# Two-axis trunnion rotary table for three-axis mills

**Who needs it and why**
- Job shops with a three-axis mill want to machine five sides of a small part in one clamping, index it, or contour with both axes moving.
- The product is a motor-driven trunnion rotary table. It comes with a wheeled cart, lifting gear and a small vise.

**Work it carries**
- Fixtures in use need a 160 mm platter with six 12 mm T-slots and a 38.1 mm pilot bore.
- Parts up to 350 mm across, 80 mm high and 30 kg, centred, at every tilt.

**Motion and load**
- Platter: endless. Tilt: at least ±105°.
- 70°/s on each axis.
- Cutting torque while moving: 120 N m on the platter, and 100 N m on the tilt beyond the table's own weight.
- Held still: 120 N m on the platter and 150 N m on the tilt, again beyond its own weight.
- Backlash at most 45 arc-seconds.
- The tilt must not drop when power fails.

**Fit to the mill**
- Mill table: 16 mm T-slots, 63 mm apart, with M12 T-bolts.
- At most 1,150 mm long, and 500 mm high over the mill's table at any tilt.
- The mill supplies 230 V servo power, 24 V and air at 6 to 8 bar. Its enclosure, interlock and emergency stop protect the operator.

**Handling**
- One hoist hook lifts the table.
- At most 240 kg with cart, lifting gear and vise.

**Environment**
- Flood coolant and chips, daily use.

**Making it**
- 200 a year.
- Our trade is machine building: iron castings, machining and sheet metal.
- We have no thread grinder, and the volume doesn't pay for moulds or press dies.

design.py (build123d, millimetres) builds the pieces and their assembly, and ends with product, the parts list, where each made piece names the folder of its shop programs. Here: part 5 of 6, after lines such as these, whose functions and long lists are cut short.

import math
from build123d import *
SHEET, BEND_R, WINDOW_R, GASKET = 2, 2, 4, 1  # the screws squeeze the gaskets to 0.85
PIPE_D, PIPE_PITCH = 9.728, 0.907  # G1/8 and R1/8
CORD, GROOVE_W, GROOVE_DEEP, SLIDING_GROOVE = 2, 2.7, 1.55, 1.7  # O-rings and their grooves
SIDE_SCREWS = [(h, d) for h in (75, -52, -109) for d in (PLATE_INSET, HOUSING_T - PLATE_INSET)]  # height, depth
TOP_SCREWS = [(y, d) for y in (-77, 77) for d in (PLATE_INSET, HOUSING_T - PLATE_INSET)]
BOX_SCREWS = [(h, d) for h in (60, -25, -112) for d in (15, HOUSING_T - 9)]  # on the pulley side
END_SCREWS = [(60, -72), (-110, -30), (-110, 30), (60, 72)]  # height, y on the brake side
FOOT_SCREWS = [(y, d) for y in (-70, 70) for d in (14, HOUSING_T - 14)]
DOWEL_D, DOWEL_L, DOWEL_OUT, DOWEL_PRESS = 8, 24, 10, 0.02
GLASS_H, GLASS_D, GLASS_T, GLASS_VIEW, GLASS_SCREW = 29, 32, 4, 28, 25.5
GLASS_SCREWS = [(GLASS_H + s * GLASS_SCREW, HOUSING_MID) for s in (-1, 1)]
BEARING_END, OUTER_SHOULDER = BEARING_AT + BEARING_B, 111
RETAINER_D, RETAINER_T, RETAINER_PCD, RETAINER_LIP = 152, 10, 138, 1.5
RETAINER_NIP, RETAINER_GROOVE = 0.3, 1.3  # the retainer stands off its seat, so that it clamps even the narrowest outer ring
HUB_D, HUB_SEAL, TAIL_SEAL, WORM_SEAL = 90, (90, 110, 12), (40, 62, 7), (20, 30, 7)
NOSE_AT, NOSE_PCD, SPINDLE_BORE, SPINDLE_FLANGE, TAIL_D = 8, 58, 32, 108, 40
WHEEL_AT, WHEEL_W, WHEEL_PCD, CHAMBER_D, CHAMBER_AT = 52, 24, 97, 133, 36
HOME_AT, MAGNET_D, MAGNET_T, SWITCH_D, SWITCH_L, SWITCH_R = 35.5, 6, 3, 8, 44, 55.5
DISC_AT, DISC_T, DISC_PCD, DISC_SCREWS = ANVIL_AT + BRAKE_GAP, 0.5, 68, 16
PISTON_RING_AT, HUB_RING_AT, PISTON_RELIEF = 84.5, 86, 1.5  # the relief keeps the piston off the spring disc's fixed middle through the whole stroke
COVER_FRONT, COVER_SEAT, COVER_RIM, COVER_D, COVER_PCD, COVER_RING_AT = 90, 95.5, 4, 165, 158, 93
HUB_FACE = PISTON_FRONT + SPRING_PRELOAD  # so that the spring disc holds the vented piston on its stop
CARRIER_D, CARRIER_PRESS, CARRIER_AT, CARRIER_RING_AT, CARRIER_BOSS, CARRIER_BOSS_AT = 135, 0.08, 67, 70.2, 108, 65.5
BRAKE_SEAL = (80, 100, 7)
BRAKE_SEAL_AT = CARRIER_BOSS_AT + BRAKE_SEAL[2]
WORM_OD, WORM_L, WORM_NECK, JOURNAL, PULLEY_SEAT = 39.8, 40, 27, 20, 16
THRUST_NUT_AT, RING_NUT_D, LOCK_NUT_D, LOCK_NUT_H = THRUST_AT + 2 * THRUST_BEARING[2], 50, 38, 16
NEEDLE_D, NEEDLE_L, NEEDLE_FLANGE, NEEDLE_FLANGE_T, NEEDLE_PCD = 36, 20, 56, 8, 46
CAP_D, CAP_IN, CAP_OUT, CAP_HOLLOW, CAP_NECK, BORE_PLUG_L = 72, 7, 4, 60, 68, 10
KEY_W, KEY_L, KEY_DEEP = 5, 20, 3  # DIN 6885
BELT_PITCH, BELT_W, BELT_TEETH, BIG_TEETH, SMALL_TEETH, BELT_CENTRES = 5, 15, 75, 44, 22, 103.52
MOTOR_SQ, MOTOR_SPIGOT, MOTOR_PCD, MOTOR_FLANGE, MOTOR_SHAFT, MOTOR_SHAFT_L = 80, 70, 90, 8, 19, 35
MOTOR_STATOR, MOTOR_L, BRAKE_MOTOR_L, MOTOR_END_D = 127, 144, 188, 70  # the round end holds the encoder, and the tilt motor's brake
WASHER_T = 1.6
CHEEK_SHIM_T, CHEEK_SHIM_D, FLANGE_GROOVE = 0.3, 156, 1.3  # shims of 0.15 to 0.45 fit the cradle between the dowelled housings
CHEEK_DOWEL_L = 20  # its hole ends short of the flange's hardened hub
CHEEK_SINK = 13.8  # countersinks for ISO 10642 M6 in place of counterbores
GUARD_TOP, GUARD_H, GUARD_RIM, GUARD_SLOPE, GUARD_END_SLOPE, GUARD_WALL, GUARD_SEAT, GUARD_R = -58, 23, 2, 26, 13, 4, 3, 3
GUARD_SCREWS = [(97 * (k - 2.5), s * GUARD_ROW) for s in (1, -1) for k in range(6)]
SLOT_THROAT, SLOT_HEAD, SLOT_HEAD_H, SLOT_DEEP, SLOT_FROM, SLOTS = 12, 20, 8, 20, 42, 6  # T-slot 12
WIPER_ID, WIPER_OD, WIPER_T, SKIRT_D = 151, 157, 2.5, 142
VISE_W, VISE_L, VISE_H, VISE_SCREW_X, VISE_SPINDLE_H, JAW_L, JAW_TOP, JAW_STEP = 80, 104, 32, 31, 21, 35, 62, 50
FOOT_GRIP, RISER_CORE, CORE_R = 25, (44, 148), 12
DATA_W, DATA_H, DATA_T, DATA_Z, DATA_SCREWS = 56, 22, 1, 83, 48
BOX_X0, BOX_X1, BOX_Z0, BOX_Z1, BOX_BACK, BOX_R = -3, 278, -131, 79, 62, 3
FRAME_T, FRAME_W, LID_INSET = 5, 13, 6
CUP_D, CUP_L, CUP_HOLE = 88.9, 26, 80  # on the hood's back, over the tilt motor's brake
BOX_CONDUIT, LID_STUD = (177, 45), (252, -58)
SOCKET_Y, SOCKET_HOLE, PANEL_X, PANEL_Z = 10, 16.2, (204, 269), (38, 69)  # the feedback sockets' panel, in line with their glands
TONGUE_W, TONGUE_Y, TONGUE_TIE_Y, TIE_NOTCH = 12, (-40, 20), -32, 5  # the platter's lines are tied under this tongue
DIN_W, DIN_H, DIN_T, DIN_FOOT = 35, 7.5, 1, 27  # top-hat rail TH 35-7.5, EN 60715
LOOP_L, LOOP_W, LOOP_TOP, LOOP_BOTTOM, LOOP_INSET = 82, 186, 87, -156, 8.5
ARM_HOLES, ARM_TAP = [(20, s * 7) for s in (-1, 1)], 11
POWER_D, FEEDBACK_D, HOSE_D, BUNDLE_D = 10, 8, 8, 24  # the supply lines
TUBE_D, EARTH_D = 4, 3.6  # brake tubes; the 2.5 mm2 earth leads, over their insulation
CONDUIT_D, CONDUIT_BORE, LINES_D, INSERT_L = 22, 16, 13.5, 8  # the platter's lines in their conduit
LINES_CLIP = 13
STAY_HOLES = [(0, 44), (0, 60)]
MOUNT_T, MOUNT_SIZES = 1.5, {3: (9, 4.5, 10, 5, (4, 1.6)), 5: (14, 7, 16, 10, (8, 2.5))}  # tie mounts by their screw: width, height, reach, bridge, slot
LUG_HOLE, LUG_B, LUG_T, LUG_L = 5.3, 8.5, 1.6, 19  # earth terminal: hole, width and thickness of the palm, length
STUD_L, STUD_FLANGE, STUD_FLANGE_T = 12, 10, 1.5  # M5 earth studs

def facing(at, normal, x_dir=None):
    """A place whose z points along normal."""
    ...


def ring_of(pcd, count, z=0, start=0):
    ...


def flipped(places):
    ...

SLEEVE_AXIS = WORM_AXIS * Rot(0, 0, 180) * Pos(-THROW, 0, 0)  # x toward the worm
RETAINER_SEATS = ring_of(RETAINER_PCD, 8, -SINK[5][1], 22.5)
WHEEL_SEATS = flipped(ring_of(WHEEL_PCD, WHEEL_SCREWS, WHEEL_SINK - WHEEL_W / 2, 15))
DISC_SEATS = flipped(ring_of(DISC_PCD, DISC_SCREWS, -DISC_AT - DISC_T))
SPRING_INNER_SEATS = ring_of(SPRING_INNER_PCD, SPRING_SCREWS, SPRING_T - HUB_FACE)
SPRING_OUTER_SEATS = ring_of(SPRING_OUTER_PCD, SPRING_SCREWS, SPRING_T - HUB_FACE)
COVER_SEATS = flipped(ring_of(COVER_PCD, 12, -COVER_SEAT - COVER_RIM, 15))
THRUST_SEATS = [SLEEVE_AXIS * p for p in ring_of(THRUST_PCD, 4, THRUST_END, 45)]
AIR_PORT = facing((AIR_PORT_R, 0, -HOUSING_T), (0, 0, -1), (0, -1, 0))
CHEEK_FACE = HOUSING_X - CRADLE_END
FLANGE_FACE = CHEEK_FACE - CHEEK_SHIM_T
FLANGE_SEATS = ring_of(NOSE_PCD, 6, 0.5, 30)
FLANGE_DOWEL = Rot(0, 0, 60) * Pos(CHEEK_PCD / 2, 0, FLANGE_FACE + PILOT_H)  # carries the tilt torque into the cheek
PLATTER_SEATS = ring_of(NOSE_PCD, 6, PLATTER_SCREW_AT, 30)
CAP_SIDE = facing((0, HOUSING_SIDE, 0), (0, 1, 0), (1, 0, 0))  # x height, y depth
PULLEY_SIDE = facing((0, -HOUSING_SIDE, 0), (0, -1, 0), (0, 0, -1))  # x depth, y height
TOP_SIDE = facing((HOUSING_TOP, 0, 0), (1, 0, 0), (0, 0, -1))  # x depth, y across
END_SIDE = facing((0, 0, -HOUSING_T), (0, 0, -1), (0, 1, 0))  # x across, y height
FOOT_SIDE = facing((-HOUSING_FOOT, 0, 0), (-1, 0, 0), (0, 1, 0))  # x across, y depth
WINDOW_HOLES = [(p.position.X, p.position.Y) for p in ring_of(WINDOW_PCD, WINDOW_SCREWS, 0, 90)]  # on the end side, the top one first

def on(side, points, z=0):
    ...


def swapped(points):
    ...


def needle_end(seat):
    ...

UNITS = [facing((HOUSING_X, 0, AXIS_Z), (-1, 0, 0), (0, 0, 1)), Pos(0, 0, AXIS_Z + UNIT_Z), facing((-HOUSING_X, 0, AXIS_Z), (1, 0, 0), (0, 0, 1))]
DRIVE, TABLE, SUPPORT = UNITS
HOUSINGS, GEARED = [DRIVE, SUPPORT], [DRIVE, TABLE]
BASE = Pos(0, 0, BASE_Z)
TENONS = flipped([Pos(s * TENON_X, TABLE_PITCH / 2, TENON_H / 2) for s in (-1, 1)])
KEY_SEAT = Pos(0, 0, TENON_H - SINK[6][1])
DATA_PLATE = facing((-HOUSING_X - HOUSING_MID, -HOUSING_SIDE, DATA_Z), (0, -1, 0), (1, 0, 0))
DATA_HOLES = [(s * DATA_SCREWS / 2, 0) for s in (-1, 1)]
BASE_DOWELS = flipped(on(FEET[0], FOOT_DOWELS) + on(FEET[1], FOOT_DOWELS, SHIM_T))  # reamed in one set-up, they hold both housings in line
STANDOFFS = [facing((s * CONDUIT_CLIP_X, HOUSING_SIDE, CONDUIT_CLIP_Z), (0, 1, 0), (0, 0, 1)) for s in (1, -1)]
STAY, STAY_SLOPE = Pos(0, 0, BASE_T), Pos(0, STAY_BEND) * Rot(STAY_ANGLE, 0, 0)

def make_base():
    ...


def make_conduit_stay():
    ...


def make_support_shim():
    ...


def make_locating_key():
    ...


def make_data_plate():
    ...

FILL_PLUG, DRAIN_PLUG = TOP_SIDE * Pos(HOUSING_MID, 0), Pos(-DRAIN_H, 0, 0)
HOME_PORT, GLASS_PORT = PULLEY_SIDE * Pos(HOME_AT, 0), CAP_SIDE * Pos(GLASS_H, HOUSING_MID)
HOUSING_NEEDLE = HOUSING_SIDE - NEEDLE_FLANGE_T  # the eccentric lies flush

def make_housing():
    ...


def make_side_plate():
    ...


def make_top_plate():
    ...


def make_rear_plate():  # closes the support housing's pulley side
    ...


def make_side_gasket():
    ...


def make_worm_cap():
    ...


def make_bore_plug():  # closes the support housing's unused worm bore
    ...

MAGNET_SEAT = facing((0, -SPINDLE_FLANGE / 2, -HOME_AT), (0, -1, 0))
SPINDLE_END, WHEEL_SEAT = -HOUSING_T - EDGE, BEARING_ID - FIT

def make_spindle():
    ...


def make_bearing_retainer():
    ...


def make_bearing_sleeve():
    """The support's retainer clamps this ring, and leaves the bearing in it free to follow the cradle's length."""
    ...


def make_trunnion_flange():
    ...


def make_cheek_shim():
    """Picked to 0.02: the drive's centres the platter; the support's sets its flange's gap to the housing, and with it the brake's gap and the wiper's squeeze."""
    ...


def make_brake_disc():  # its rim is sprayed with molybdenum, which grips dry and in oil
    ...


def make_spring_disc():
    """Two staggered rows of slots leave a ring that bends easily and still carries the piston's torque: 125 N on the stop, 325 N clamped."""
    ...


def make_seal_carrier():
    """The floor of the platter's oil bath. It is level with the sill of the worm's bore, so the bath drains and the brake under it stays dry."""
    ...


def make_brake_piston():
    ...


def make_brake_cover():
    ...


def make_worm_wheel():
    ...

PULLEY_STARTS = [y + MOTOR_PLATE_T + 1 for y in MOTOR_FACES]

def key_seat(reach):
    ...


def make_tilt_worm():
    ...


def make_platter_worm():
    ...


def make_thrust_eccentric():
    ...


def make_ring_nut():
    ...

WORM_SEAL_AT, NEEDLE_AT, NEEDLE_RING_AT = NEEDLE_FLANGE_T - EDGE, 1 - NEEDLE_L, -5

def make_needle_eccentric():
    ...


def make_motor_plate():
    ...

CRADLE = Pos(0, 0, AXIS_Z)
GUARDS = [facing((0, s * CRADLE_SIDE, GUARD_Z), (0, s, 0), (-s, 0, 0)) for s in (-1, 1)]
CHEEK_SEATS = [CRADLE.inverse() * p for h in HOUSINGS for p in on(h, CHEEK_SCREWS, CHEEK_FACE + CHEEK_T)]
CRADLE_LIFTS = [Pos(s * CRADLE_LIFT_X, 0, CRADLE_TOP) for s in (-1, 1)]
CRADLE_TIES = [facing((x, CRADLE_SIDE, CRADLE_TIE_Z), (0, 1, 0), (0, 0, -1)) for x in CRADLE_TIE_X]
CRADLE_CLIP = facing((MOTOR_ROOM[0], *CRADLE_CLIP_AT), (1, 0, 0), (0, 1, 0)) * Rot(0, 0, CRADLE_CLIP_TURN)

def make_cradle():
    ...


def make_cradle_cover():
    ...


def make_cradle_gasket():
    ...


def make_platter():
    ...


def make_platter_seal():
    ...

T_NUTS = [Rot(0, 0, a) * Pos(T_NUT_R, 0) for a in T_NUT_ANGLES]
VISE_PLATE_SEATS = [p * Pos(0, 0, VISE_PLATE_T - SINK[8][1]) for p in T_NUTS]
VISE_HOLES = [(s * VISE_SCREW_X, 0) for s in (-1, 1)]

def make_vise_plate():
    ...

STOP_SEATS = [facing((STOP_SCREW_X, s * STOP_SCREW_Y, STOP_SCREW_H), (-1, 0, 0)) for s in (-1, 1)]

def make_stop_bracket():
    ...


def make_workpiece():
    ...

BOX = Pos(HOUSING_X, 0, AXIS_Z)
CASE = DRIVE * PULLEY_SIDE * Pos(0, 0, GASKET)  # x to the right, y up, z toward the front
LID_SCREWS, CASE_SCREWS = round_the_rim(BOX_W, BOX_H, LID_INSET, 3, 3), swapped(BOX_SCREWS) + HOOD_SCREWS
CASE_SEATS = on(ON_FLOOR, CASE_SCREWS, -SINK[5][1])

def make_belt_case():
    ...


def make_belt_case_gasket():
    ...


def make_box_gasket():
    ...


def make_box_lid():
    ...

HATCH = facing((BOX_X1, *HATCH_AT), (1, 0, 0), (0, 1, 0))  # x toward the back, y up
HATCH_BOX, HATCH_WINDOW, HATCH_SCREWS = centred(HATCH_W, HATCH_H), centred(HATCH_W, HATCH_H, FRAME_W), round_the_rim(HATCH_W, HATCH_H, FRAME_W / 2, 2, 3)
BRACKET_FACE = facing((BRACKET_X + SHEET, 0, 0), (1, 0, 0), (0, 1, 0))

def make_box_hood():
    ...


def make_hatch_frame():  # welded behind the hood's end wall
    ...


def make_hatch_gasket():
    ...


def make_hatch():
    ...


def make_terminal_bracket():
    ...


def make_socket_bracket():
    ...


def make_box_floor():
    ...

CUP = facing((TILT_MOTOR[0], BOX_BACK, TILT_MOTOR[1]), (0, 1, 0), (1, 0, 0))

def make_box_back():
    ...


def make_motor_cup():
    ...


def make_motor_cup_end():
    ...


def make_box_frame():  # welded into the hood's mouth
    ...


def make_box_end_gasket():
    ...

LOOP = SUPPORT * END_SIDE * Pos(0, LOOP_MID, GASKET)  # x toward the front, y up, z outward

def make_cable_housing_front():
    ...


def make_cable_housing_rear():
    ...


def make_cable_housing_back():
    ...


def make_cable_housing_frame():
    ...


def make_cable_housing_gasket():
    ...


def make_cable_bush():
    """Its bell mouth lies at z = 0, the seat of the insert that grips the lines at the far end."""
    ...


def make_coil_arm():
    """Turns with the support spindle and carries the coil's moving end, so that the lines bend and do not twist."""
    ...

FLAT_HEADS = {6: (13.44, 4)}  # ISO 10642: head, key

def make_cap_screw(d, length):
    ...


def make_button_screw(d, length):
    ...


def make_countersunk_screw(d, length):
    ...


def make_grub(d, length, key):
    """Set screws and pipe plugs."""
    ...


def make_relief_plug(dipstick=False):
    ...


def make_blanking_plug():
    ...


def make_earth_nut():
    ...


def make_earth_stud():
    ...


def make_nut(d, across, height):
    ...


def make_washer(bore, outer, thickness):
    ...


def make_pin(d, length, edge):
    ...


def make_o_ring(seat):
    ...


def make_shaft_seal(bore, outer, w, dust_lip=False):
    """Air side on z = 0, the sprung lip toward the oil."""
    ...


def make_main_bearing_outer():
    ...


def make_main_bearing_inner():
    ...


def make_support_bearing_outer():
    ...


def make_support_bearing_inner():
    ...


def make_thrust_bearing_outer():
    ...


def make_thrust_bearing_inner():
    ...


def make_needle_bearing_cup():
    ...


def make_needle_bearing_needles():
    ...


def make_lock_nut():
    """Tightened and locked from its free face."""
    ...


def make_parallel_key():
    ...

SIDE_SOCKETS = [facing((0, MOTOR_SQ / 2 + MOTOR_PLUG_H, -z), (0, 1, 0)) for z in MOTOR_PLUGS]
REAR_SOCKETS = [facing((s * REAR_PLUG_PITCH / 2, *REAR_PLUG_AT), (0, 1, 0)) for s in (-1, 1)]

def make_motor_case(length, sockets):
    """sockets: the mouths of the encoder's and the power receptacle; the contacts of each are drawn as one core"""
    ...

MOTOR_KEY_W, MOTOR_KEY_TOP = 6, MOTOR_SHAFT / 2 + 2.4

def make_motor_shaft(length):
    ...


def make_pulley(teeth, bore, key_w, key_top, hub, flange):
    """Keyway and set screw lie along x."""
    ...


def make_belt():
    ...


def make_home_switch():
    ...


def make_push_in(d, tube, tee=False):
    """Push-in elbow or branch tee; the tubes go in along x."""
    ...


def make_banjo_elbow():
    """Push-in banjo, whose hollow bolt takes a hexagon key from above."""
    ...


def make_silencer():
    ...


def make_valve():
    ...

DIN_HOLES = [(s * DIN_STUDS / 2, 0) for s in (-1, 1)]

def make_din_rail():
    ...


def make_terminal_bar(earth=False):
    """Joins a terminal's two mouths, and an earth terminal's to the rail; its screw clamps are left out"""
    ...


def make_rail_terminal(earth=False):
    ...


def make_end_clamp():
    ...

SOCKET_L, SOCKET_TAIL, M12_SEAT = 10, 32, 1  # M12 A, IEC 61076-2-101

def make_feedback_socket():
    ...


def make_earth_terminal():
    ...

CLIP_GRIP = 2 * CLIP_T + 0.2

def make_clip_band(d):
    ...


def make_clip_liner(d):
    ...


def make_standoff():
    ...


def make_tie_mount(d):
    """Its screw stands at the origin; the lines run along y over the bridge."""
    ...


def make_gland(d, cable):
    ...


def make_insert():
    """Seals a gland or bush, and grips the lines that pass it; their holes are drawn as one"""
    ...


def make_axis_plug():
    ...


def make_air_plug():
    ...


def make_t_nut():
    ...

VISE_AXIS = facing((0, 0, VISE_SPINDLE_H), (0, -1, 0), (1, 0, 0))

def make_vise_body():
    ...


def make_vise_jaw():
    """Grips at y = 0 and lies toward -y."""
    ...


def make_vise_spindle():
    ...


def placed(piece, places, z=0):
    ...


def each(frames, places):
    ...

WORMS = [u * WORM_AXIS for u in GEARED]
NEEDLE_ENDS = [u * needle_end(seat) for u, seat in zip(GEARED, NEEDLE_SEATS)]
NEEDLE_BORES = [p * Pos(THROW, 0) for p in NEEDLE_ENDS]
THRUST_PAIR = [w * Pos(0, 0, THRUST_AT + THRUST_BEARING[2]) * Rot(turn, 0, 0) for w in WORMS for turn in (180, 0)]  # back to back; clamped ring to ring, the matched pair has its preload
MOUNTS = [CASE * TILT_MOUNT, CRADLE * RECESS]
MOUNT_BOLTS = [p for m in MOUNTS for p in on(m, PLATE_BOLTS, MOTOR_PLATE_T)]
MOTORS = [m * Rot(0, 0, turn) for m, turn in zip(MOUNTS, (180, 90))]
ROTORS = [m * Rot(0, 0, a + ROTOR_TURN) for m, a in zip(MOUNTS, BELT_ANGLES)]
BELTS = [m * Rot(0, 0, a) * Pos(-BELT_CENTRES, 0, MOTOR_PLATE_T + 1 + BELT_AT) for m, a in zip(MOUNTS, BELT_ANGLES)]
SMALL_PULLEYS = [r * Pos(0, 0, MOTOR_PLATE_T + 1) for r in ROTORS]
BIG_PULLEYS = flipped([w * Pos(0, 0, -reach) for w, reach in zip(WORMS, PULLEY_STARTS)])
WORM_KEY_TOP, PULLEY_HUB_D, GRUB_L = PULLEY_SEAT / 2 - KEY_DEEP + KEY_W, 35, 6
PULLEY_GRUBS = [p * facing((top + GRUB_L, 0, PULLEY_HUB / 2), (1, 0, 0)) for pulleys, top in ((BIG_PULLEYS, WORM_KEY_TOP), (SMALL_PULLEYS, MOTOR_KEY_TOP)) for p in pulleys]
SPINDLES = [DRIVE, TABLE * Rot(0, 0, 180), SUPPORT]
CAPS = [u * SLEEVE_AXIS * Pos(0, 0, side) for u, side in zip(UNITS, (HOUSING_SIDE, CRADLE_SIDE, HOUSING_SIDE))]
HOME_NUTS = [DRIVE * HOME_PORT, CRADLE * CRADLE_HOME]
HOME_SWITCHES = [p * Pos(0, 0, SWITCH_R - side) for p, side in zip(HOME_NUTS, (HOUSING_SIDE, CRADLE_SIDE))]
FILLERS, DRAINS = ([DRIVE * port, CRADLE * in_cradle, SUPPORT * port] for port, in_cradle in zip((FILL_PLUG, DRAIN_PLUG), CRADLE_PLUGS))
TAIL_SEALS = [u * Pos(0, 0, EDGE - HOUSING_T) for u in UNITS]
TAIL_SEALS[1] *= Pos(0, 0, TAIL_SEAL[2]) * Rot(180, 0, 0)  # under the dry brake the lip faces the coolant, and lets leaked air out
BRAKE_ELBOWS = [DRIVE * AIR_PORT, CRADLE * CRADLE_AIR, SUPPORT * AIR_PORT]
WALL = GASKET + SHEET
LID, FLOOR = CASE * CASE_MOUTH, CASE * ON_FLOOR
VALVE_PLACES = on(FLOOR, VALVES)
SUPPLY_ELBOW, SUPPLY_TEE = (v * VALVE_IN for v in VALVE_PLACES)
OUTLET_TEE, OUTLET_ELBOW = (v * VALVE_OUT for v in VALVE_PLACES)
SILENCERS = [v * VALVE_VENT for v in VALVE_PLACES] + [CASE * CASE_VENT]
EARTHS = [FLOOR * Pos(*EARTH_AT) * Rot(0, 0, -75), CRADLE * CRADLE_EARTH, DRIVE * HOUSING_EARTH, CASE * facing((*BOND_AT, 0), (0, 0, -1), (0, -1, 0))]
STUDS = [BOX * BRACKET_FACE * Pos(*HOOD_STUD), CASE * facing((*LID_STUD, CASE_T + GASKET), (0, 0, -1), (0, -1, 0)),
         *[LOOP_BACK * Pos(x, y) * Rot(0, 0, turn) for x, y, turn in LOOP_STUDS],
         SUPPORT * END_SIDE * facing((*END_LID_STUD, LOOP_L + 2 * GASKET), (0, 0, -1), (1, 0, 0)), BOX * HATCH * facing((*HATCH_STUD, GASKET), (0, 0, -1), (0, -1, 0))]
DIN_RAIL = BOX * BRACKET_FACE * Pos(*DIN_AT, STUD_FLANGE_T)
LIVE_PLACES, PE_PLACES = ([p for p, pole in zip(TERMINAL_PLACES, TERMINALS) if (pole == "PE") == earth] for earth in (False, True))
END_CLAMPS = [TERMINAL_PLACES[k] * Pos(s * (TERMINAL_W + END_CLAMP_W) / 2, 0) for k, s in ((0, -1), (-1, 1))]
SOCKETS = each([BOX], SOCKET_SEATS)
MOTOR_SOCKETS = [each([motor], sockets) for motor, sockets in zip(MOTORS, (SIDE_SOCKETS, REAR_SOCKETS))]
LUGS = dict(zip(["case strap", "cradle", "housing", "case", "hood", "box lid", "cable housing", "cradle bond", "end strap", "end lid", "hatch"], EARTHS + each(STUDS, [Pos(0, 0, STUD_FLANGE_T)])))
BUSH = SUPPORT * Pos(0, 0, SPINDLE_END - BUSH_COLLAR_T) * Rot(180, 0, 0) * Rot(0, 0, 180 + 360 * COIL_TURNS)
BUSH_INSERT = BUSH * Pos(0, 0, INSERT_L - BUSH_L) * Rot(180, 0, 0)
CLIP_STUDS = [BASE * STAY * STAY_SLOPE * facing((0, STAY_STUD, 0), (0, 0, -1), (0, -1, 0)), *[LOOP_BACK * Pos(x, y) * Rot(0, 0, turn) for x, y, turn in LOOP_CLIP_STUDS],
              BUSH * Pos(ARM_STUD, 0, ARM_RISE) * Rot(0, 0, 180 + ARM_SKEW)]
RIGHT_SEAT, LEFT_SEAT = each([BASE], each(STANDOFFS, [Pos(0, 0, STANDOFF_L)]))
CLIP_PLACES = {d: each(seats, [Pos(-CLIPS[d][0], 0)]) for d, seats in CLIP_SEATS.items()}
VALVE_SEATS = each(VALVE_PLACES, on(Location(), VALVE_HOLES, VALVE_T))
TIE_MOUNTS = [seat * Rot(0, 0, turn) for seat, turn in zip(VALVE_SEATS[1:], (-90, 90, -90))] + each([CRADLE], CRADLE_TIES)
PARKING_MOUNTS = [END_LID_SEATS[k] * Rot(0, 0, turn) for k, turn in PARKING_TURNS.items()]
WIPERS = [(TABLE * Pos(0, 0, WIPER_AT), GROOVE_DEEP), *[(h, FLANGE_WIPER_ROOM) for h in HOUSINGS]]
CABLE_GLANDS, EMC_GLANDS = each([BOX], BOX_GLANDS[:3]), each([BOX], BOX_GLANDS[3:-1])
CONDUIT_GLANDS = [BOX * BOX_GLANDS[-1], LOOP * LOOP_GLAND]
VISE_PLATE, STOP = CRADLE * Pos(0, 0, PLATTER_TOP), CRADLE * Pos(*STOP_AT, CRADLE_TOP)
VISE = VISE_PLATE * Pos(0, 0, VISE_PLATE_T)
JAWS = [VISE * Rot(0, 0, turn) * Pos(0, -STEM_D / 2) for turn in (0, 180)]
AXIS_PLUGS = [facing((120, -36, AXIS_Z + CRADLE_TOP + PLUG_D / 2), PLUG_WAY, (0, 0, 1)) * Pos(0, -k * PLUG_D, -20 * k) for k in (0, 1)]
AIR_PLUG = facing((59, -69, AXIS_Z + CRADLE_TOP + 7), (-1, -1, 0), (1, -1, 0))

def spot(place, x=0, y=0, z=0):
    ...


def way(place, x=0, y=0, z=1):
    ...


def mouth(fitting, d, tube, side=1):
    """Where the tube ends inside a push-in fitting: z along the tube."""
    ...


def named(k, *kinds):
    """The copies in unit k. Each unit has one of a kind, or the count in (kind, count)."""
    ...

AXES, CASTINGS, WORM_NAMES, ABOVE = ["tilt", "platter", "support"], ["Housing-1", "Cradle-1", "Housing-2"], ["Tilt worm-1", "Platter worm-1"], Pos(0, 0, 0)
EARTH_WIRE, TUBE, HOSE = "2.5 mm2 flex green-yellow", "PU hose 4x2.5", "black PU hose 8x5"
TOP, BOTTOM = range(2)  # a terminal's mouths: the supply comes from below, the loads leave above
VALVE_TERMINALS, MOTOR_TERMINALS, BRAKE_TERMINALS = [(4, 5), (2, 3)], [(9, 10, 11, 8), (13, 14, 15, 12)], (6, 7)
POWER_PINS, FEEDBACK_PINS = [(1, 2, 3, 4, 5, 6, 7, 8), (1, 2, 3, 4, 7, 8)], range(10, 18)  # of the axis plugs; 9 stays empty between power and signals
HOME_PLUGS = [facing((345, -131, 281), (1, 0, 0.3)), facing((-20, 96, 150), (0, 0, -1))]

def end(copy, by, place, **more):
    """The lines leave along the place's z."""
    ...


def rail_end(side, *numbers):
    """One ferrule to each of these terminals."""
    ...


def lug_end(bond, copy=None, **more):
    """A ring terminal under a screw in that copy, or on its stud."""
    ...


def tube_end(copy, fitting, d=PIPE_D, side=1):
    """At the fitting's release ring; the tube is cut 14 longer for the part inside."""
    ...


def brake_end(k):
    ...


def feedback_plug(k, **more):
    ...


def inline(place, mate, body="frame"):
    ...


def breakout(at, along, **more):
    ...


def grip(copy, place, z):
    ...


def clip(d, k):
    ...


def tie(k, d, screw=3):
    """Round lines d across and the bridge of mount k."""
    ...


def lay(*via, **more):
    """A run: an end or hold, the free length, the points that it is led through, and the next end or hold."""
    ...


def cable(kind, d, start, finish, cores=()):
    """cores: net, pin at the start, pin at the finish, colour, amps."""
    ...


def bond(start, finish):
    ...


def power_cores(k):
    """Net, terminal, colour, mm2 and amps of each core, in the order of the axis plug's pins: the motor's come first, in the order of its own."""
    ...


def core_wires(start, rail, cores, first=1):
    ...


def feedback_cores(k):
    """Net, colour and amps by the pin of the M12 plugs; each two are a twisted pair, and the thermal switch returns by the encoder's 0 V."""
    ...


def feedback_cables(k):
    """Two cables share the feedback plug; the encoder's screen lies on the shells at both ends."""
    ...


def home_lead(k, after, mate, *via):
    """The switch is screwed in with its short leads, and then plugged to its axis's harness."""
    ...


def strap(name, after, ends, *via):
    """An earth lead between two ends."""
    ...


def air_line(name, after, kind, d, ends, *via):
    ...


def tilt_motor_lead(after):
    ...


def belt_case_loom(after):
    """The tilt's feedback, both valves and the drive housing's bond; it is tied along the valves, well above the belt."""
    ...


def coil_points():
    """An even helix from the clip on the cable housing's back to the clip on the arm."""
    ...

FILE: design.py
def platter_lines(after, plugged):
    """From the box through the conduit to the cable housing, round the coil that takes up the tilt, and through spindle and cheek into the cradle."""
    cores = power_cores(1)[:-2]
    tongue = spot(BOX, BOX_CONDUIT[0], TONGUE_TIE_Y, PANEL_Z[1] - SHEET - 5)
    return {"name": "Platter lines", "after": after,
            "ends": {"feedback": feedback_plug(1, fitted_in_place=True), "jacket": breakout((460, 23.5, 311), (0.15, -0.95, -0.2), by="strip"),
                     "rail": rail_end(TOP, *MOTOR_TERMINALS[1], 16), "bond rail": rail_end(TOP, 17),
                     "platter valve": tube_end("Outlet elbow-1", OUTLET_ELBOW), "tilt valve": tube_end("Outlet tee-1", OUTLET_TEE, side=-1),
                     "support brake": brake_end(2), "cable housing": lug_end("cable housing"), "cradle bond": lug_end("cradle bond"), "cradle": lug_end("cradle", "Cradle-1"),
                     "encoder": end("Servo motor case-1", "M12 8", MOTOR_SOCKETS[1][0], after=plugged, keyed="female"),
                     "motor": end("Servo motor case-1", "M12 power 4", MOTOR_SOCKETS[1][1], after=plugged, amps=12),
                     "home": inline(HOME_PLUGS[1], "Platter home switch.plug", "cradle"), "platter brake": brake_end(1)},
            "holds": {"valve tie": tie(1, TUBE_D), "tongue": {"tie": "Socket bracket-1", "at": tongue, "along": [0, 1, 0]},
                      **{f"{side} {part}": grip(f"Conduit {part}-{k + 1}", CONDUIT_GLANDS[k], z) for k, side in enumerate(("box", "end")) for part, z in (("insert", -INSERT_L / 2), ("gland", 26))},
                      **{name: clip(CONDUIT_D, k) for k, name in enumerate(("right clip", "stay", "left clip"))},
                      **{name: clip(LINES_CLIP, k) for k, name in enumerate(("coil clip", "arm", "cradle clip"))},
                      "tube clip": clip(TUBE_D, 0), "bush": grip("Bush insert-1", BUSH_INSERT, INSERT_L / 2), "motor tie": tie(3, 6.4), "cap tie": tie(4, 6.4)},
            "runs": [
                # in the box
                lay("tilt valve", 149, (336, -139, 331), (372, -139, 327), (408, -134, 319), "valve tie"),
                lay("valve tie", 195, (495, -128, 311), (514, -105, 310), (495, -83, 313), (472, -80, 316), (457, -60, 326), "tongue"),
                lay("platter valve", 149, (495, -114, 319), (509, -99, 316), (494, -84, 317), (473, -77, 320), (458, -58, 329), "tongue"),
                lay("feedback", 124, (496, -76, 330), "tongue"), lay("tongue", 92, "box insert"),
                lay("rail", 100, "jacket"), lay("jacket", 35, "box insert"), lay("bond rail", 105, (490, 36, 283), "box insert"), lay("box insert", 30, "box gland"),
                # behind the base
                *[lay(*via, cover=f"grey conduit {CONDUIT_BORE}") for via in (
                    ("box gland", 360, (450, 148, 291), (430, 173, 232), (405, 164, 170), (368, 135, 119), "right clip"), ("right clip", 290, "stay"), ("stay", 290, "left clip"),
                    ("left clip", 330, (-343, 148, 88), (-360, 210, 96), (-396, 230, 143), (-417, 183, 179), "end gland"))],
                # in the cable housing
                lay("end gland", 30, "end insert"), lay("end insert", 46, "cable housing"), lay("end insert", 104, "tube clip"), lay("tube clip", 81, (-391, 52, 295), "support brake"),
                lay("cradle bond", 62, "coil clip"), lay("end insert", 94, "coil clip", cover="braid"), lay("coil clip", 860, *coil_points(), "arm", cover="braid"),
                lay("arm", 180, (-444, 2, 215), (-434, -17, 231), (-418, -21, 253), (-399, -10, 268), (-375, 0, 272), "bush", cover="braid"),
                # in the cradle
                lay("bush", 160, (-295, 0, 276), (-265, 0, 264), (-254, -2, 236), "cradle clip", cover="braid"),
                lay("cradle clip", 137, (-247, 16, 172), (-245, 40, 163), (-240, 66, 165), (-224, 88, 169), "motor"), lay("cradle clip", 143, (-240, 40, 152), (-228, 82, 142), "encoder"),
                lay("cradle clip", 127, (-246, 40, 160), (-235, 76, 157), (-237, 90, 158), "cradle"),
                lay("cradle clip", 214, (-243, 30, 142), (-230, 78, 125), (-195, 94, 123), "motor tie", cover="braid"), lay("motor tie", 87, "cap tie", cover="braid"),
                lay("cap tie", 32, "home"), lay("cap tie", 125, (0, 96, 140), (28, 94, 160), (46, 90, 142), "platter brake")],
            # the power cable's screen lies on the motor plug's shell, and its sleeved tail on terminal 16
            "wires": core_wires("jacket", "rail", cores) + [["PE", "jacket.5", "rail.16", "0.75 mm2 green-yellow"], bond("bond rail.17", "cable housing.1"), bond("cradle bond.1", "cradle.1")],
            "cables": [cable("4x0.75 screened robot cable orange", 6.9, "jacket", "motor", [(net, pin, pin, colour, amps) for pin, (net, _, colour, _, amps) in enumerate(cores, 1)]),
                       *feedback_cables(1), cable(TUBE, TUBE_D, "platter valve", "platter brake"), cable(f"red {TUBE}", TUBE_D, "tilt valve", "support brake")]}


def supply(after):
    """Four cables and the hose, tied into one bundle; they are fed in through their glands, and the two EMC glands take the power cables' screens."""
    ends, wires, cables = {}, [], [cable(HOSE, HOSE_D, "air plug", "valves")]
    for k, axis in enumerate(AXES[:2]):
        cores, plug, jacket = power_cores(k), f"{axis} plug", f"{axis} jacket"
        ends |= {plug: end(f"Axis plug-{k + 1}", "M23 17", flipped(AXIS_PLUGS)[k], drawn=f"Axis plug-{k + 1}", amps=13, keyed=f"insert position {'NW'[k]}"),
                 f"{axis} socket": end("Socket bracket-1", "M12 8", SOCKETS[k] * facing((0, 0, -SOCKET_TAIL), (0, 0, -1)), drawn=f"Feedback socket-{k + 1}", fitted_in_place=True),
                 jacket: breakout(spot(EMC_GLANDS[k], z=(-32, -12)[k]), way(EMC_GLANDS[k]), by="strip"),
                 f"{axis} rail": rail_end(BOTTOM, *[n for _, n, *_ in cores[:-2]]), f"{axis} valve rail": rail_end(BOTTOM, *VALVE_TERMINALS[k])}
        wires += core_wires(jacket, f"{axis} rail", cores[:-2]) + core_wires(jacket, f"{axis} valve rail", cores[-2:], len(cores) - 1)
        cables += [cable(f"4x0.75+{len(cores) - 4}x0.34 screened PUR cable", POWER_D, plug, jacket,
                         [(net, POWER_PINS[k][n], n + 1, f"{colour} {mm2} mm2", amps) for n, (net, _, colour, mm2, amps) in enumerate(cores)]),
                   cable("8x0.25 twisted-pair screened PUR cable", FEEDBACK_D, plug, f"{axis} socket", [(net, FEEDBACK_PINS[pin - 1], pin, colour, amps) for pin, (net, colour, amps) in feedback_cores(k).items()])]
    glands = zip(("tilt feedback", "platter feedback", "hose", "tilt power", "platter power"), named(0, ("Cable gland", 3), ("EMC gland", 2)), CABLE_GLANDS + EMC_GLANDS)
    return {"name": "Supply", "after": after, "wires": wires, "cables": cables,
            "ends": {**ends, "air plug": end("Air plug-1", "fitting", AIR_PLUG * Rot(180, 0, 0)), "valves": end("Supply tee-1", "fitting", mouth(SUPPLY_TEE, PIPE_D, HOSE_D))},
            "holds": {**{name: grip(copy, place, 20) for name, copy, place in glands},
                      **{name: {**tie(k, BUNDLE_D, 5), "after": "Air plug-1"} for k, name in enumerate(("outward tie", "homeward tie"))},  # releasable, for transport
                      "gather": breakout((410, 135, 366), (0.05, -1, 0.1)), "front": breakout((184, -208, 344), (-0.8, -0.25, -0.5)), "spread": breakout((20, -130, 256), (0.8, 0.5, 0.1))},
            "runs": [
                lay("tilt socket", 40, "tilt feedback"), lay("platter socket", 40, "platter feedback"), lay("valves", 237, (495, -114, 264), (522, -92, 264), (540, -30, 264), "hose"),
                lay("tilt rail", 67, "tilt jacket"), lay("tilt valve rail", 86, "tilt jacket"), lay("tilt jacket", 52, "tilt power"),
                lay("platter rail", 55, "platter jacket"), lay("platter valve rail", 115, (502, -10, 152), "platter jacket"), lay("platter jacket", 32, "platter power"),
                lay("tilt feedback", 245, (499, 161, 314), (444, 198, 338), "gather"), lay("platter feedback", 275, (525, 172, 316), (452, 203, 338), "gather"), lay("hose", 305, (518, 180, 269), (448, 210, 321), "gather"),
                lay("tilt power", 385, (515, 185, 185), (470, 228, 268), (428, 200, 340), "gather"), lay("platter power", 370, (488, 182, 185), (455, 222, 265), (422, 198, 338), "gather"),
                # parked, the bundle goes over the box, across the front, round the left end and back onto the cradle
                lay("gather", 470, (412, 40, 376), (400, -45, 383), (350, -130, 385), (260, -185, 376), "front"),
                lay("front", 830, (72, -215, 262), (-113, -182, 154), (-349, -125, 105), (-455, -90, 98), "outward tie", cover="ties"),
                lay("outward tie", 950, (-484, 90, 104), (-470, 215, 87), (-440, 330, 45), (-480, 420, 20), (-570, 410, 30), (-590, 310, 75), (-520, 190, 125), "homeward tie", cover="ties"),
                lay("homeward tie", 800, (-505, -10, 130), (-490, -104, 112), (-391, -165, 97), (-297, -185, 100), (-198, -195, 125), (-115, -190, 172), (-40, -165, 220), "spread", cover="ties"),
                lay("spread", 345, (100, -24, 278), (104, 40, 266), (135, 82, 250), (175, 45, 242), "tilt plug"),
                lay("spread", 400, (108, -24, 282), (125, 45, 270), (175, 78, 250), (210, 30, 242), "platter plug"),
                lay("spread", 310, (100, -30, 292), (130, 20, 300), (160, 35, 268), (140, 10, 240), (96, -32, 234), "air plug")]}

def harnesses():
    case_on, motor_in, clipped, driven = "Belt case screw-1", "Earth screw-3", "Cable clip screw-1", "Timing belt-2"
    return [
        air_line("Valve link", "@valve 2", HOSE, HOSE_D, {"tee": end("Supply tee-1", "fitting", mouth(SUPPLY_TEE, PIPE_D, HOSE_D, -1)),
                                                          "elbow": end("Supply elbow-1", "fitting", mouth(SUPPLY_ELBOW, PIPE_D, HOSE_D))}, 92),
        air_line("Drive brake", case_on, f"red {TUBE}", TUBE_D, {"valve": tube_end("Outlet tee-1", OUTLET_TEE), "brake": brake_end(0)}, 109, (393, -109, 318), (400, -92, 316), (396, -55, 313)),
        strap("Case bond", case_on, {"rail": rail_end(BOTTOM, 1), "case": lug_end("case", "Belt case-1")}, 62, (513, -73, 166)),
        strap("Hood bond", motor_in, {"rail": rail_end(BOTTOM, 16), "hood": lug_end("hood")}, 52, (497, 16, 167)),
        belt_case_loom(motor_in), home_lead(0, motor_in, "Belt case", 45, (317, -124, 271)), tilt_motor_lead(motor_in),
        platter_lines(clipped, driven), home_lead(1, clipped, "Platter lines", 36, (-8, 104, 178)), supply(driven),
        strap("End lid strap", driven, {"back": lug_end("end strap"), "lid": lug_end("end lid")}, 170, (-395, -40, 130), (-425, -58, 130), (-456, -40, 138)),
        strap("Box lid strap", driven, {"case": lug_end("case strap", "Belt case-1"), "lid": lug_end("box lid")}, 125, (520, -110, 180), (526, -124, 163), (532, -139, 180)),
        strap("Hatch strap", driven, {"rail": rail_end(BOTTOM, 17), "hatch": lug_end("hatch")}, 190, (526, 26, 170), (544, 0, 168), (546, -32, 190)),
    ]


if __name__ == "__main__":
    m4_cap, m5_button, m5_short = make_cap_screw(4, 16), make_button_screw(5, 10), make_button_screw(5, 8)
    cap_sides, top_sides, guards = each(HOUSINGS, [CAP_SIDE]), each(HOUSINGS, [TOP_SIDE]), each([CRADLE], GUARDS)
    assembly = Compound(children=[
        # base and housings
        BASE * make_base(),  # Base-1
        *placed(make_locating_key(), each([BASE], TENONS)),  # Locating key
        *placed(make_cap_screw(6, 12), each(each([BASE], TENONS), [KEY_SEAT])),  # Key screw
        BASE * DATA_PLATE * make_data_plate(),  # Data plate-1
        *placed(make_button_screw(3, 6), on(BASE * DATA_PLATE, DATA_HOLES, DATA_T)),  # Data plate screw
        *placed(make_housing(), HOUSINGS),  # Housing
        *placed(make_pin(DOWEL_D, DOWEL_L, 0.8), each([BASE], BASE_DOWELS), DOWEL_OUT - DOWEL_L),  # Housing dowel
        SUPPORT * FOOT_SIDE * make_support_shim(),  # Support shim-1
        *placed(make_cap_screw(10, 40), each(HOUSINGS, on(FOOT_SIDE, FOOT_SCREWS, FOOT_GRIP))),  # Housing screw
        *placed(make_side_plate(), cap_sides),  # Side plate
        *placed(m5_short, each(HOUSINGS, on(CAP_SIDE, SIDE_SCREWS + GLASS_SCREWS, SHEET))),  # Side plate screw
        *placed(make_top_plate(), top_sides),  # Top plate
        *placed(m5_short, each(HOUSINGS, on(TOP_SIDE, swapped(TOP_SCREWS), SHEET))),  # Top plate screw
        *placed(make_pin(GLASS_D, GLASS_T, 0.3), each(HOUSINGS, [GLASS_PORT]), -GLASS_T),  # Sight glass
        *placed(make_o_ring("Glass"), each(HOUSINGS, [GLASS_PORT]), -GLASS_T - GROOVE_DEEP / 2),  # Glass O-ring
        SUPPORT * PULLEY_SIDE * make_side_gasket(),  # Side gasket-1
        SUPPORT * PULLEY_SIDE * Pos(0, 0, GASKET) * make_rear_plate(),  # Rear plate-1
        *placed(m5_button, on(SUPPORT * PULLEY_SIDE, swapped(BOX_SCREWS), WALL)),  # Rear plate screw
        SUPPORT * needle_end(HOUSING_NEEDLE) * make_bore_plug(),  # Bore plug-1
        SUPPORT * HOME_PORT * make_grub(SWITCH_D, 8, 4),  # Switch port plug-1
        *placed(make_relief_plug(), each(HOUSINGS, [FILL_PLUG])),  # Oil plug
        FILLERS[1] * make_relief_plug(dipstick=True),  # Dipstick plug-1
        *placed(make_grub(PIPE_D, 8, 5), DRAINS),  # Drain plug
        *placed(make_worm_cap(), CAPS),  # Worm cap
        *placed(make_o_ring("Cap"), CAPS, -CAP_IN / 2),  # Cap O-ring
        # spindle units: tilt drive, platter, support
        *placed(make_spindle(), SPINDLES),  # Spindle
        *placed(make_main_bearing_outer(), GEARED, -BEARING_END),  # Main bearing outer ring
        *placed(make_main_bearing_inner(), GEARED, -BEARING_END),  # Main bearing inner ring
        SUPPORT * Pos(0, 0, -BEARING_END) * make_bearing_sleeve(),  # Bearing sleeve-1
        SUPPORT * Pos(0, 0, -BEARING_END) * make_support_bearing_outer(),  # Support bearing outer ring-1
        SUPPORT * Pos(0, 0, -BEARING_END) * make_support_bearing_inner(),  # Support bearing inner ring-1
        *placed(make_o_ring("Nose"), UNITS, -NOSE_AT - GROOVE_DEEP / 2),  # Nose O-ring
        *placed(make_bearing_retainer(), UNITS),  # Bearing retainer
        *placed(make_cap_screw(5, 12), each(UNITS, RETAINER_SEATS)),  # Retainer screw
        *placed(make_o_ring("Retainer"), UNITS, (RETAINER_GROOVE + RETAINER_NIP) / 2 - RETAINER_T),  # Retainer O-ring
        *placed(make_shaft_seal(*HUB_SEAL, dust_lip=True), flipped(UNITS), RETAINER_LIP),  # Hub seal
        *placed(make_trunnion_flange(), HOUSINGS),  # Trunnion flange
        *placed(make_pin(DOWEL_D, CHEEK_DOWEL_L, 0.8), each(HOUSINGS, [FLANGE_DOWEL]), DOWEL_OUT - CHEEK_DOWEL_L),  # Cheek dowel
        *placed(make_cap_screw(8, 20), each(HOUSINGS, FLANGE_SEATS)),  # Flange screw
        *placed(make_o_ring("Flange"), HOUSINGS, CHEEK_FACE - (FLANGE_GROOVE + CHEEK_SHIM_T) / 2),  # Flange O-ring
        *placed(make_cheek_shim(), HOUSINGS, FLANGE_FACE),  # Cheek shim
        *placed(make_pin(MAGNET_D, MAGNET_T, 0.2), each(SPINDLES[:2], [MAGNET_SEAT]), -MAGNET_T),  # Home magnet
        *placed(make_home_switch(), HOME_SWITCHES),  # Home switch
        *placed(make_nut(SWITCH_D, 13, 4), HOME_NUTS),  # Home switch nut
        # brakes
        *placed(make_brake_disc(), UNITS, -DISC_AT - DISC_T),  # Brake disc
        *placed(m5_short, each(UNITS, DISC_SEATS)),  # Brake disc screw
        *placed(make_brake_piston(), UNITS),  # Brake piston
        *placed(make_o_ring("Piston outer"), UNITS, -PISTON_RING_AT),  # Piston outer O-ring
        *placed(make_o_ring("Piston inner"), UNITS, -HUB_RING_AT),  # Piston inner O-ring
        *placed(make_spring_disc(), UNITS, -HUB_FACE),  # Spring disc
        *placed(make_button_screw(4, 6), each(UNITS, SPRING_INNER_SEATS)),  # Hub screw
        *placed(make_button_screw(3, 5), each(UNITS, SPRING_OUTER_SEATS)),  # Piston screw
        *placed(make_brake_cover(), UNITS),  # Brake cover
        *placed(make_o_ring("Brake cover"), UNITS, -COVER_RING_AT),  # Brake cover O-ring
        *placed(make_button_screw(4, 12), each(UNITS, COVER_SEATS)),  # Brake cover screw
        *placed(make_shaft_seal(*TAIL_SEAL, dust_lip=True), TAIL_SEALS),  # Tail seal
        TABLE * make_seal_carrier(),  # Seal carrier-1
        TABLE * Pos(0, 0, -CARRIER_RING_AT) * make_o_ring("Carrier"),  # Carrier O-ring-1
        TABLE * Pos(0, 0, -BRAKE_SEAL_AT) * make_shaft_seal(WHEEL_SEAT, *BRAKE_SEAL[1:]),  # Brake seal-1
        *placed(make_banjo_elbow(), BRAKE_ELBOWS),  # Brake elbow
        TABLE * AIR_PORT * make_blanking_plug(),  # Air port plug-1
        # worm sets: tilt, platter
        *placed(make_worm_wheel(), GEARED, -WHEEL_AT),  # Worm wheel
        *placed(make_cap_screw(5, 20), each([u * Pos(0, 0, -WHEEL_AT) for u in GEARED], WHEEL_SEATS)),  # Wheel screw
        WORMS[0] * make_tilt_worm(),  # Tilt worm-1
        WORMS[1] * make_platter_worm(),  # Platter worm-1
        *placed(make_thrust_eccentric(), each(GEARED, [SLEEVE_AXIS])),  # Thrust eccentric
        *placed(make_cap_screw(4, 20), each(GEARED, THRUST_SEATS)),  # Thrust eccentric screw
        *placed(make_thrust_bearing_outer(), THRUST_PAIR),  # Thrust bearing outer ring
        *placed(make_thrust_bearing_inner(), THRUST_PAIR),  # Thrust bearing inner ring
        *placed(make_ring_nut(), WORMS, THRUST_NUT_AT),  # Ring nut
        *placed(make_lock_nut(), WORMS, THRUST_NUT_AT),  # Worm lock nut
        *placed(make_needle_eccentric(), NEEDLE_ENDS),  # Needle eccentric
        *placed(m4_cap, each(NEEDLE_ENDS, ring_of(NEEDLE_PCD, 4, NEEDLE_FLANGE_T, 45))),  # Needle eccentric screw
        *placed(make_o_ring("Eccentric"), NEEDLE_ENDS, NEEDLE_RING_AT),  # Eccentric O-ring
        *placed(make_needle_bearing_cup(), NEEDLE_BORES, NEEDLE_AT),  # Needle bearing cup
        *placed(make_needle_bearing_needles(), NEEDLE_BORES, NEEDLE_AT),  # Needle bearing rollers
        *placed(make_shaft_seal(*WORM_SEAL), flipped(NEEDLE_BORES), -WORM_SEAL_AT),  # Worm seal
        # motors and belts
        *placed(make_motor_plate(), MOUNTS),  # Motor plate
        *placed(make_washer(6.4, 12, WASHER_T), MOUNT_BOLTS),  # Motor plate washer
        *placed(make_cap_screw(6, 20), MOUNT_BOLTS, WASHER_T),  # Motor plate bolt
        MOTORS[0] * make_motor_case(BRAKE_MOTOR_L, SIDE_SOCKETS),  # Brake motor case-1
        ROTORS[0] * Rot(0, 0, -90) * make_motor_shaft(BRAKE_MOTOR_L),  # Brake motor shaft-1
        MOTORS[1] * make_motor_case(MOTOR_L, REAR_SOCKETS),  # Servo motor case-1
        ROTORS[1] * Rot(0, 0, -90) * make_motor_shaft(MOTOR_L),  # Servo motor shaft-1
        *placed(make_cap_screw(6, 16), each(MOTORS, flipped(ring_of(MOTOR_PCD, 4, -MOTOR_FLANGE, 45)))),  # Motor screw
        *placed(make_pulley(SMALL_TEETH, MOTOR_SHAFT, MOTOR_KEY_W, MOTOR_KEY_TOP, PULLEY_HUB_D, 40), SMALL_PULLEYS),  # Motor pulley
        *placed(make_pulley(BIG_TEETH, PULLEY_SEAT, KEY_W, WORM_KEY_TOP, PULLEY_HUB_D, 0), BIG_PULLEYS),  # Worm pulley
        *placed(make_parallel_key(), [w * key_seat(reach) for w, reach in zip(WORMS, PULLEY_STARTS)]),  # Pulley key
        *placed(make_grub(4, GRUB_L, 2), PULLEY_GRUBS),  # Pulley set screw
        *placed(make_belt(), BELTS),  # Timing belt
        # cradle and platter
        CRADLE * make_cradle(),  # Cradle-1
        *placed(make_countersunk_screw(6, 40), each([CRADLE], CHEEK_SEATS), (FLAT_HEADS[6][0] - CHEEK_SINK) / 2),  # Cheek screw
        *placed(make_grub(10, 10, 5), each([CRADLE], CRADLE_LIFTS)),  # Lifting thread plug
        *placed(make_cradle_gasket(), guards),  # Cradle gasket
        *placed(make_cradle_cover(), guards, GASKET),  # Cradle cover
        *placed(make_cap_screw(4, 10), each(guards, on(Location(), GUARD_SCREWS, GASKET + GUARD_SEAT))),  # Cradle cover screw
        TABLE * make_platter(),  # Platter-1
        *placed(make_cap_screw(8, 40), each([TABLE], PLATTER_SEATS)),  # Platter screw
        *placed(make_platter_seal(), [p for p, _ in WIPERS]),  # Platter seal
        *placed(make_o_ring("Platter"), [p * Pos(0, 0, room / 2) for p, room in WIPERS], WIPER_T),  # Platter O-ring
        # work holding
        VISE_PLATE * make_vise_plate(),  # Vise plate-1
        *placed(make_t_nut(), each([VISE_PLATE], T_NUTS), 1 - SLOT_DEEP),  # T-nut
        *placed(make_cap_screw(8, 20), each([VISE_PLATE], VISE_PLATE_SEATS)),  # Vise plate screw
        VISE * make_vise_body(),  # Vise body-1
        *placed(make_vise_jaw(), JAWS),  # Vise jaw
        VISE * VISE_AXIS * make_vise_spindle(),  # Vise spindle-1
        *placed(make_cap_screw(8, 30), on(VISE, VISE_HOLES, VISE_H - 11)),  # Vise screw
        VISE * Pos(0, 0, JAW_STEP) * make_workpiece(),  # Workpiece-1
        STOP * make_stop_bracket(),  # Stop bracket-1
        *placed(make_cap_screw(6, 50), each([STOP], STOP_SEATS)),  # Stop screw
        # motor box
        BOX * make_box_hood(),  # Box hood-1
        BOX * make_box_back(),  # Box back-1
        BOX * CUP * make_motor_cup(),  # Motor cup-1
        BOX * CUP * Pos(0, 0, CUP_L) * make_motor_cup_end(),  # Motor cup end-1
        BOX * Pos(0, 0, BOX_Z0) * make_box_floor(),  # Box floor-1
        DRIVE * PULLEY_SIDE * Pos(0, 0, -FRAME_T) * make_box_frame(),  # Box frame-1
        BOX * HATCH * Pos(0, 0, -SHEET - FRAME_T) * make_hatch_frame(),  # Hatch frame-1
        BOX * HATCH * make_hatch_gasket(),  # Hatch gasket-1
        BOX * HATCH * Pos(0, 0, GASKET) * make_hatch(),  # Hatch-1
        *placed(make_button_screw(5, 12), on(BOX * HATCH, HATCH_SCREWS, WALL)),  # Hatch screw
        BOX * BRACKET_FACE * Pos(0, 0, -SHEET) * make_terminal_bracket(),  # Terminal bracket-1
        BOX * make_socket_bracket(),  # Socket bracket-1
        *placed(make_earth_stud(), on(DIN_RAIL, DIN_HOLES, -STUD_FLANGE_T)),  # Rail stud
        DIN_RAIL * make_din_rail(),  # DIN rail-1
        *placed(make_earth_nut(), on(DIN_RAIL, DIN_HOLES, DIN_T)),  # Rail nut
        *placed(make_rail_terminal(), LIVE_PLACES),  # Rail terminal
        *placed(make_terminal_bar(), LIVE_PLACES),  # Rail terminal bar
        *placed(make_rail_terminal(earth=True), PE_PLACES),  # PE terminal
        *placed(make_terminal_bar(earth=True), PE_PLACES),  # PE terminal bar
        *placed(make_end_clamp(), END_CLAMPS),  # End clamp
        *placed(make_feedback_socket(), SOCKETS),  # Feedback socket
        *placed(make_nut(16, 19, 3), SOCKETS, SHEET),  # Feedback socket nut
        DRIVE * END_SIDE * make_box_end_gasket(),  # Box end gasket-1
        *placed(m5_button, on(DRIVE * END_SIDE, swapped(END_SCREWS[:3]), WALL)),  # Box screw
        *placed(make_button_screw(4, 8), each(HOUSINGS, on(END_SIDE, WINDOW_HOLES, WALL))),  # Window screw
        DRIVE * PULLEY_SIDE * make_belt_case_gasket(),  # Belt case gasket-1
        CASE * make_belt_case(),  # Belt case-1
        *placed(make_cap_screw(5, 16), each([CASE], CASE_SEATS)),  # Belt case screw
        LID * make_box_gasket(),  # Box gasket-1
        LID * Pos(0, 0, GASKET) * make_box_lid(),  # Box lid-1
        *placed(make_button_screw(5, 12), on(LID, LID_SCREWS, WALL)),  # Box lid screw
        *placed(make_valve(), VALVE_PLACES),  # Brake valve
        *placed(make_cap_screw(3, 25), VALVE_SEATS[:1] + each(VALVE_SEATS[1:], [Pos(0, 0, MOUNT_T)])),  # Valve screw
        *placed(make_silencer(), SILENCERS),  # Silencer
        SUPPLY_TEE * make_push_in(PIPE_D, HOSE_D, tee=True),  # Supply tee-1
        SUPPLY_ELBOW * make_push_in(PIPE_D, HOSE_D),  # Supply elbow-1
        OUTLET_TEE * make_push_in(PIPE_D, 4, tee=True),  # Outlet tee-1
        OUTLET_ELBOW * make_push_in(PIPE_D, 4),  # Outlet elbow-1
        # what holds the wiring
        *placed(make_earth_terminal(), LUGS.values()),  # Earth terminal
        *placed(m5_button, EARTHS, LUG_T),  # Earth screw
        *placed(make_earth_stud(), STUDS),  # Earth stud
        *placed(make_earth_nut(), each(STUDS, [Rot(0, 0, 30)]), STUD_FLANGE_T + LUG_T),  # Earth nut
        *placed(make_gland(20, FEEDBACK_D), CABLE_GLANDS),  # Cable gland
        *placed(make_gland(20, POWER_D), EMC_GLANDS),  # EMC gland
        *placed(make_nut(20, 24, 3), flipped(CABLE_GLANDS + EMC_GLANDS), SHEET),  # Cable gland nut
        *placed(make_gland(32, CONDUIT_D), CONDUIT_GLANDS),  # Conduit gland
        *placed(make_nut(32, 36, 5), flipped(CONDUIT_GLANDS), SHEET),  # Conduit gland nut
        *placed(make_insert(), CONDUIT_GLANDS, -INSERT_L),  # Conduit insert

        BUSH * make_cable_bush(),  # Cable bush-1
        BUSH_INSERT * make_insert(),  # Bush insert-1
        BUSH * make_coil_arm(),  # Coil arm-1
        *placed(make_button_screw(4, 10), on(BUSH, ARM_HOLES, SHEET)),  # Coil arm screw
        BASE * STAY * make_conduit_stay(),  # Conduit stay-1
        *placed(m5_short, on(BASE * STAY, STAY_HOLES, SHEET)),  # Stay screw
        *placed(make_standoff(), each([BASE], STANDOFFS)),  # Clip standoff
        *placed(make_earth_stud(), CLIP_STUDS),  # Clip stud
        *placed(make_clip_band(CONDUIT_D), CLIP_PLACES[CONDUIT_D]),  # Conduit clip band
        *placed(make_clip_liner(CONDUIT_D), CLIP_PLACES[CONDUIT_D]),  # Conduit clip liner
        *placed(make_clip_band(LINES_CLIP), CLIP_PLACES[LINES_CLIP]),  # Lines clip band
        *placed(make_clip_liner(LINES_CLIP), CLIP_PLACES[LINES_CLIP]),  # Lines clip liner
        *placed(make_clip_band(TUBE_D), CLIP_PLACES[TUBE_D]),  # Tube clip band
        *placed(make_clip_liner(TUBE_D), CLIP_PLACES[TUBE_D]),  # Tube clip liner
        *placed(make_earth_nut(), CLIP_STUDS, STUD_FLANGE_T + CLIP_GRIP),  # Clip nut
        *placed(m5_short, [RIGHT_SEAT, LEFT_SEAT, CRADLE * CRADLE_CLIP], CLIP_GRIP),  # Cable clip screw
        *placed(make_tie_mount(3), TIE_MOUNTS),  # Tie mount
        *placed(make_tie_mount(5), PARKING_MOUNTS),  # Parking mount
        *placed(make_cap_screw(3, 8), each([CRADLE], CRADLE_TIES), MOUNT_T),  # Tie mount screw
        *placed(make_axis_plug(), AXIS_PLUGS),  # Axis plug
        AIR_PLUG * make_air_plug(),  # Air plug-1
        # cable housing
        LOOP * make_cable_housing_front(),  # Cable housing front-1
        LOOP * make_cable_housing_rear(),  # Cable housing rear-1
        LOOP * make_cable_housing_back(),  # Cable housing back-1
        LOOP * Pos(0, 0, LOOP_L - FRAME_T) * make_cable_housing_frame(),  # Cable housing frame-1
        LOOP * Pos(0, 0, -GASKET) * make_cable_housing_gasket(),  # Cable housing gasket-1
        *placed(m5_button, on(SUPPORT * END_SIDE, swapped(END_SCREWS), WALL)),  # Cable housing screw
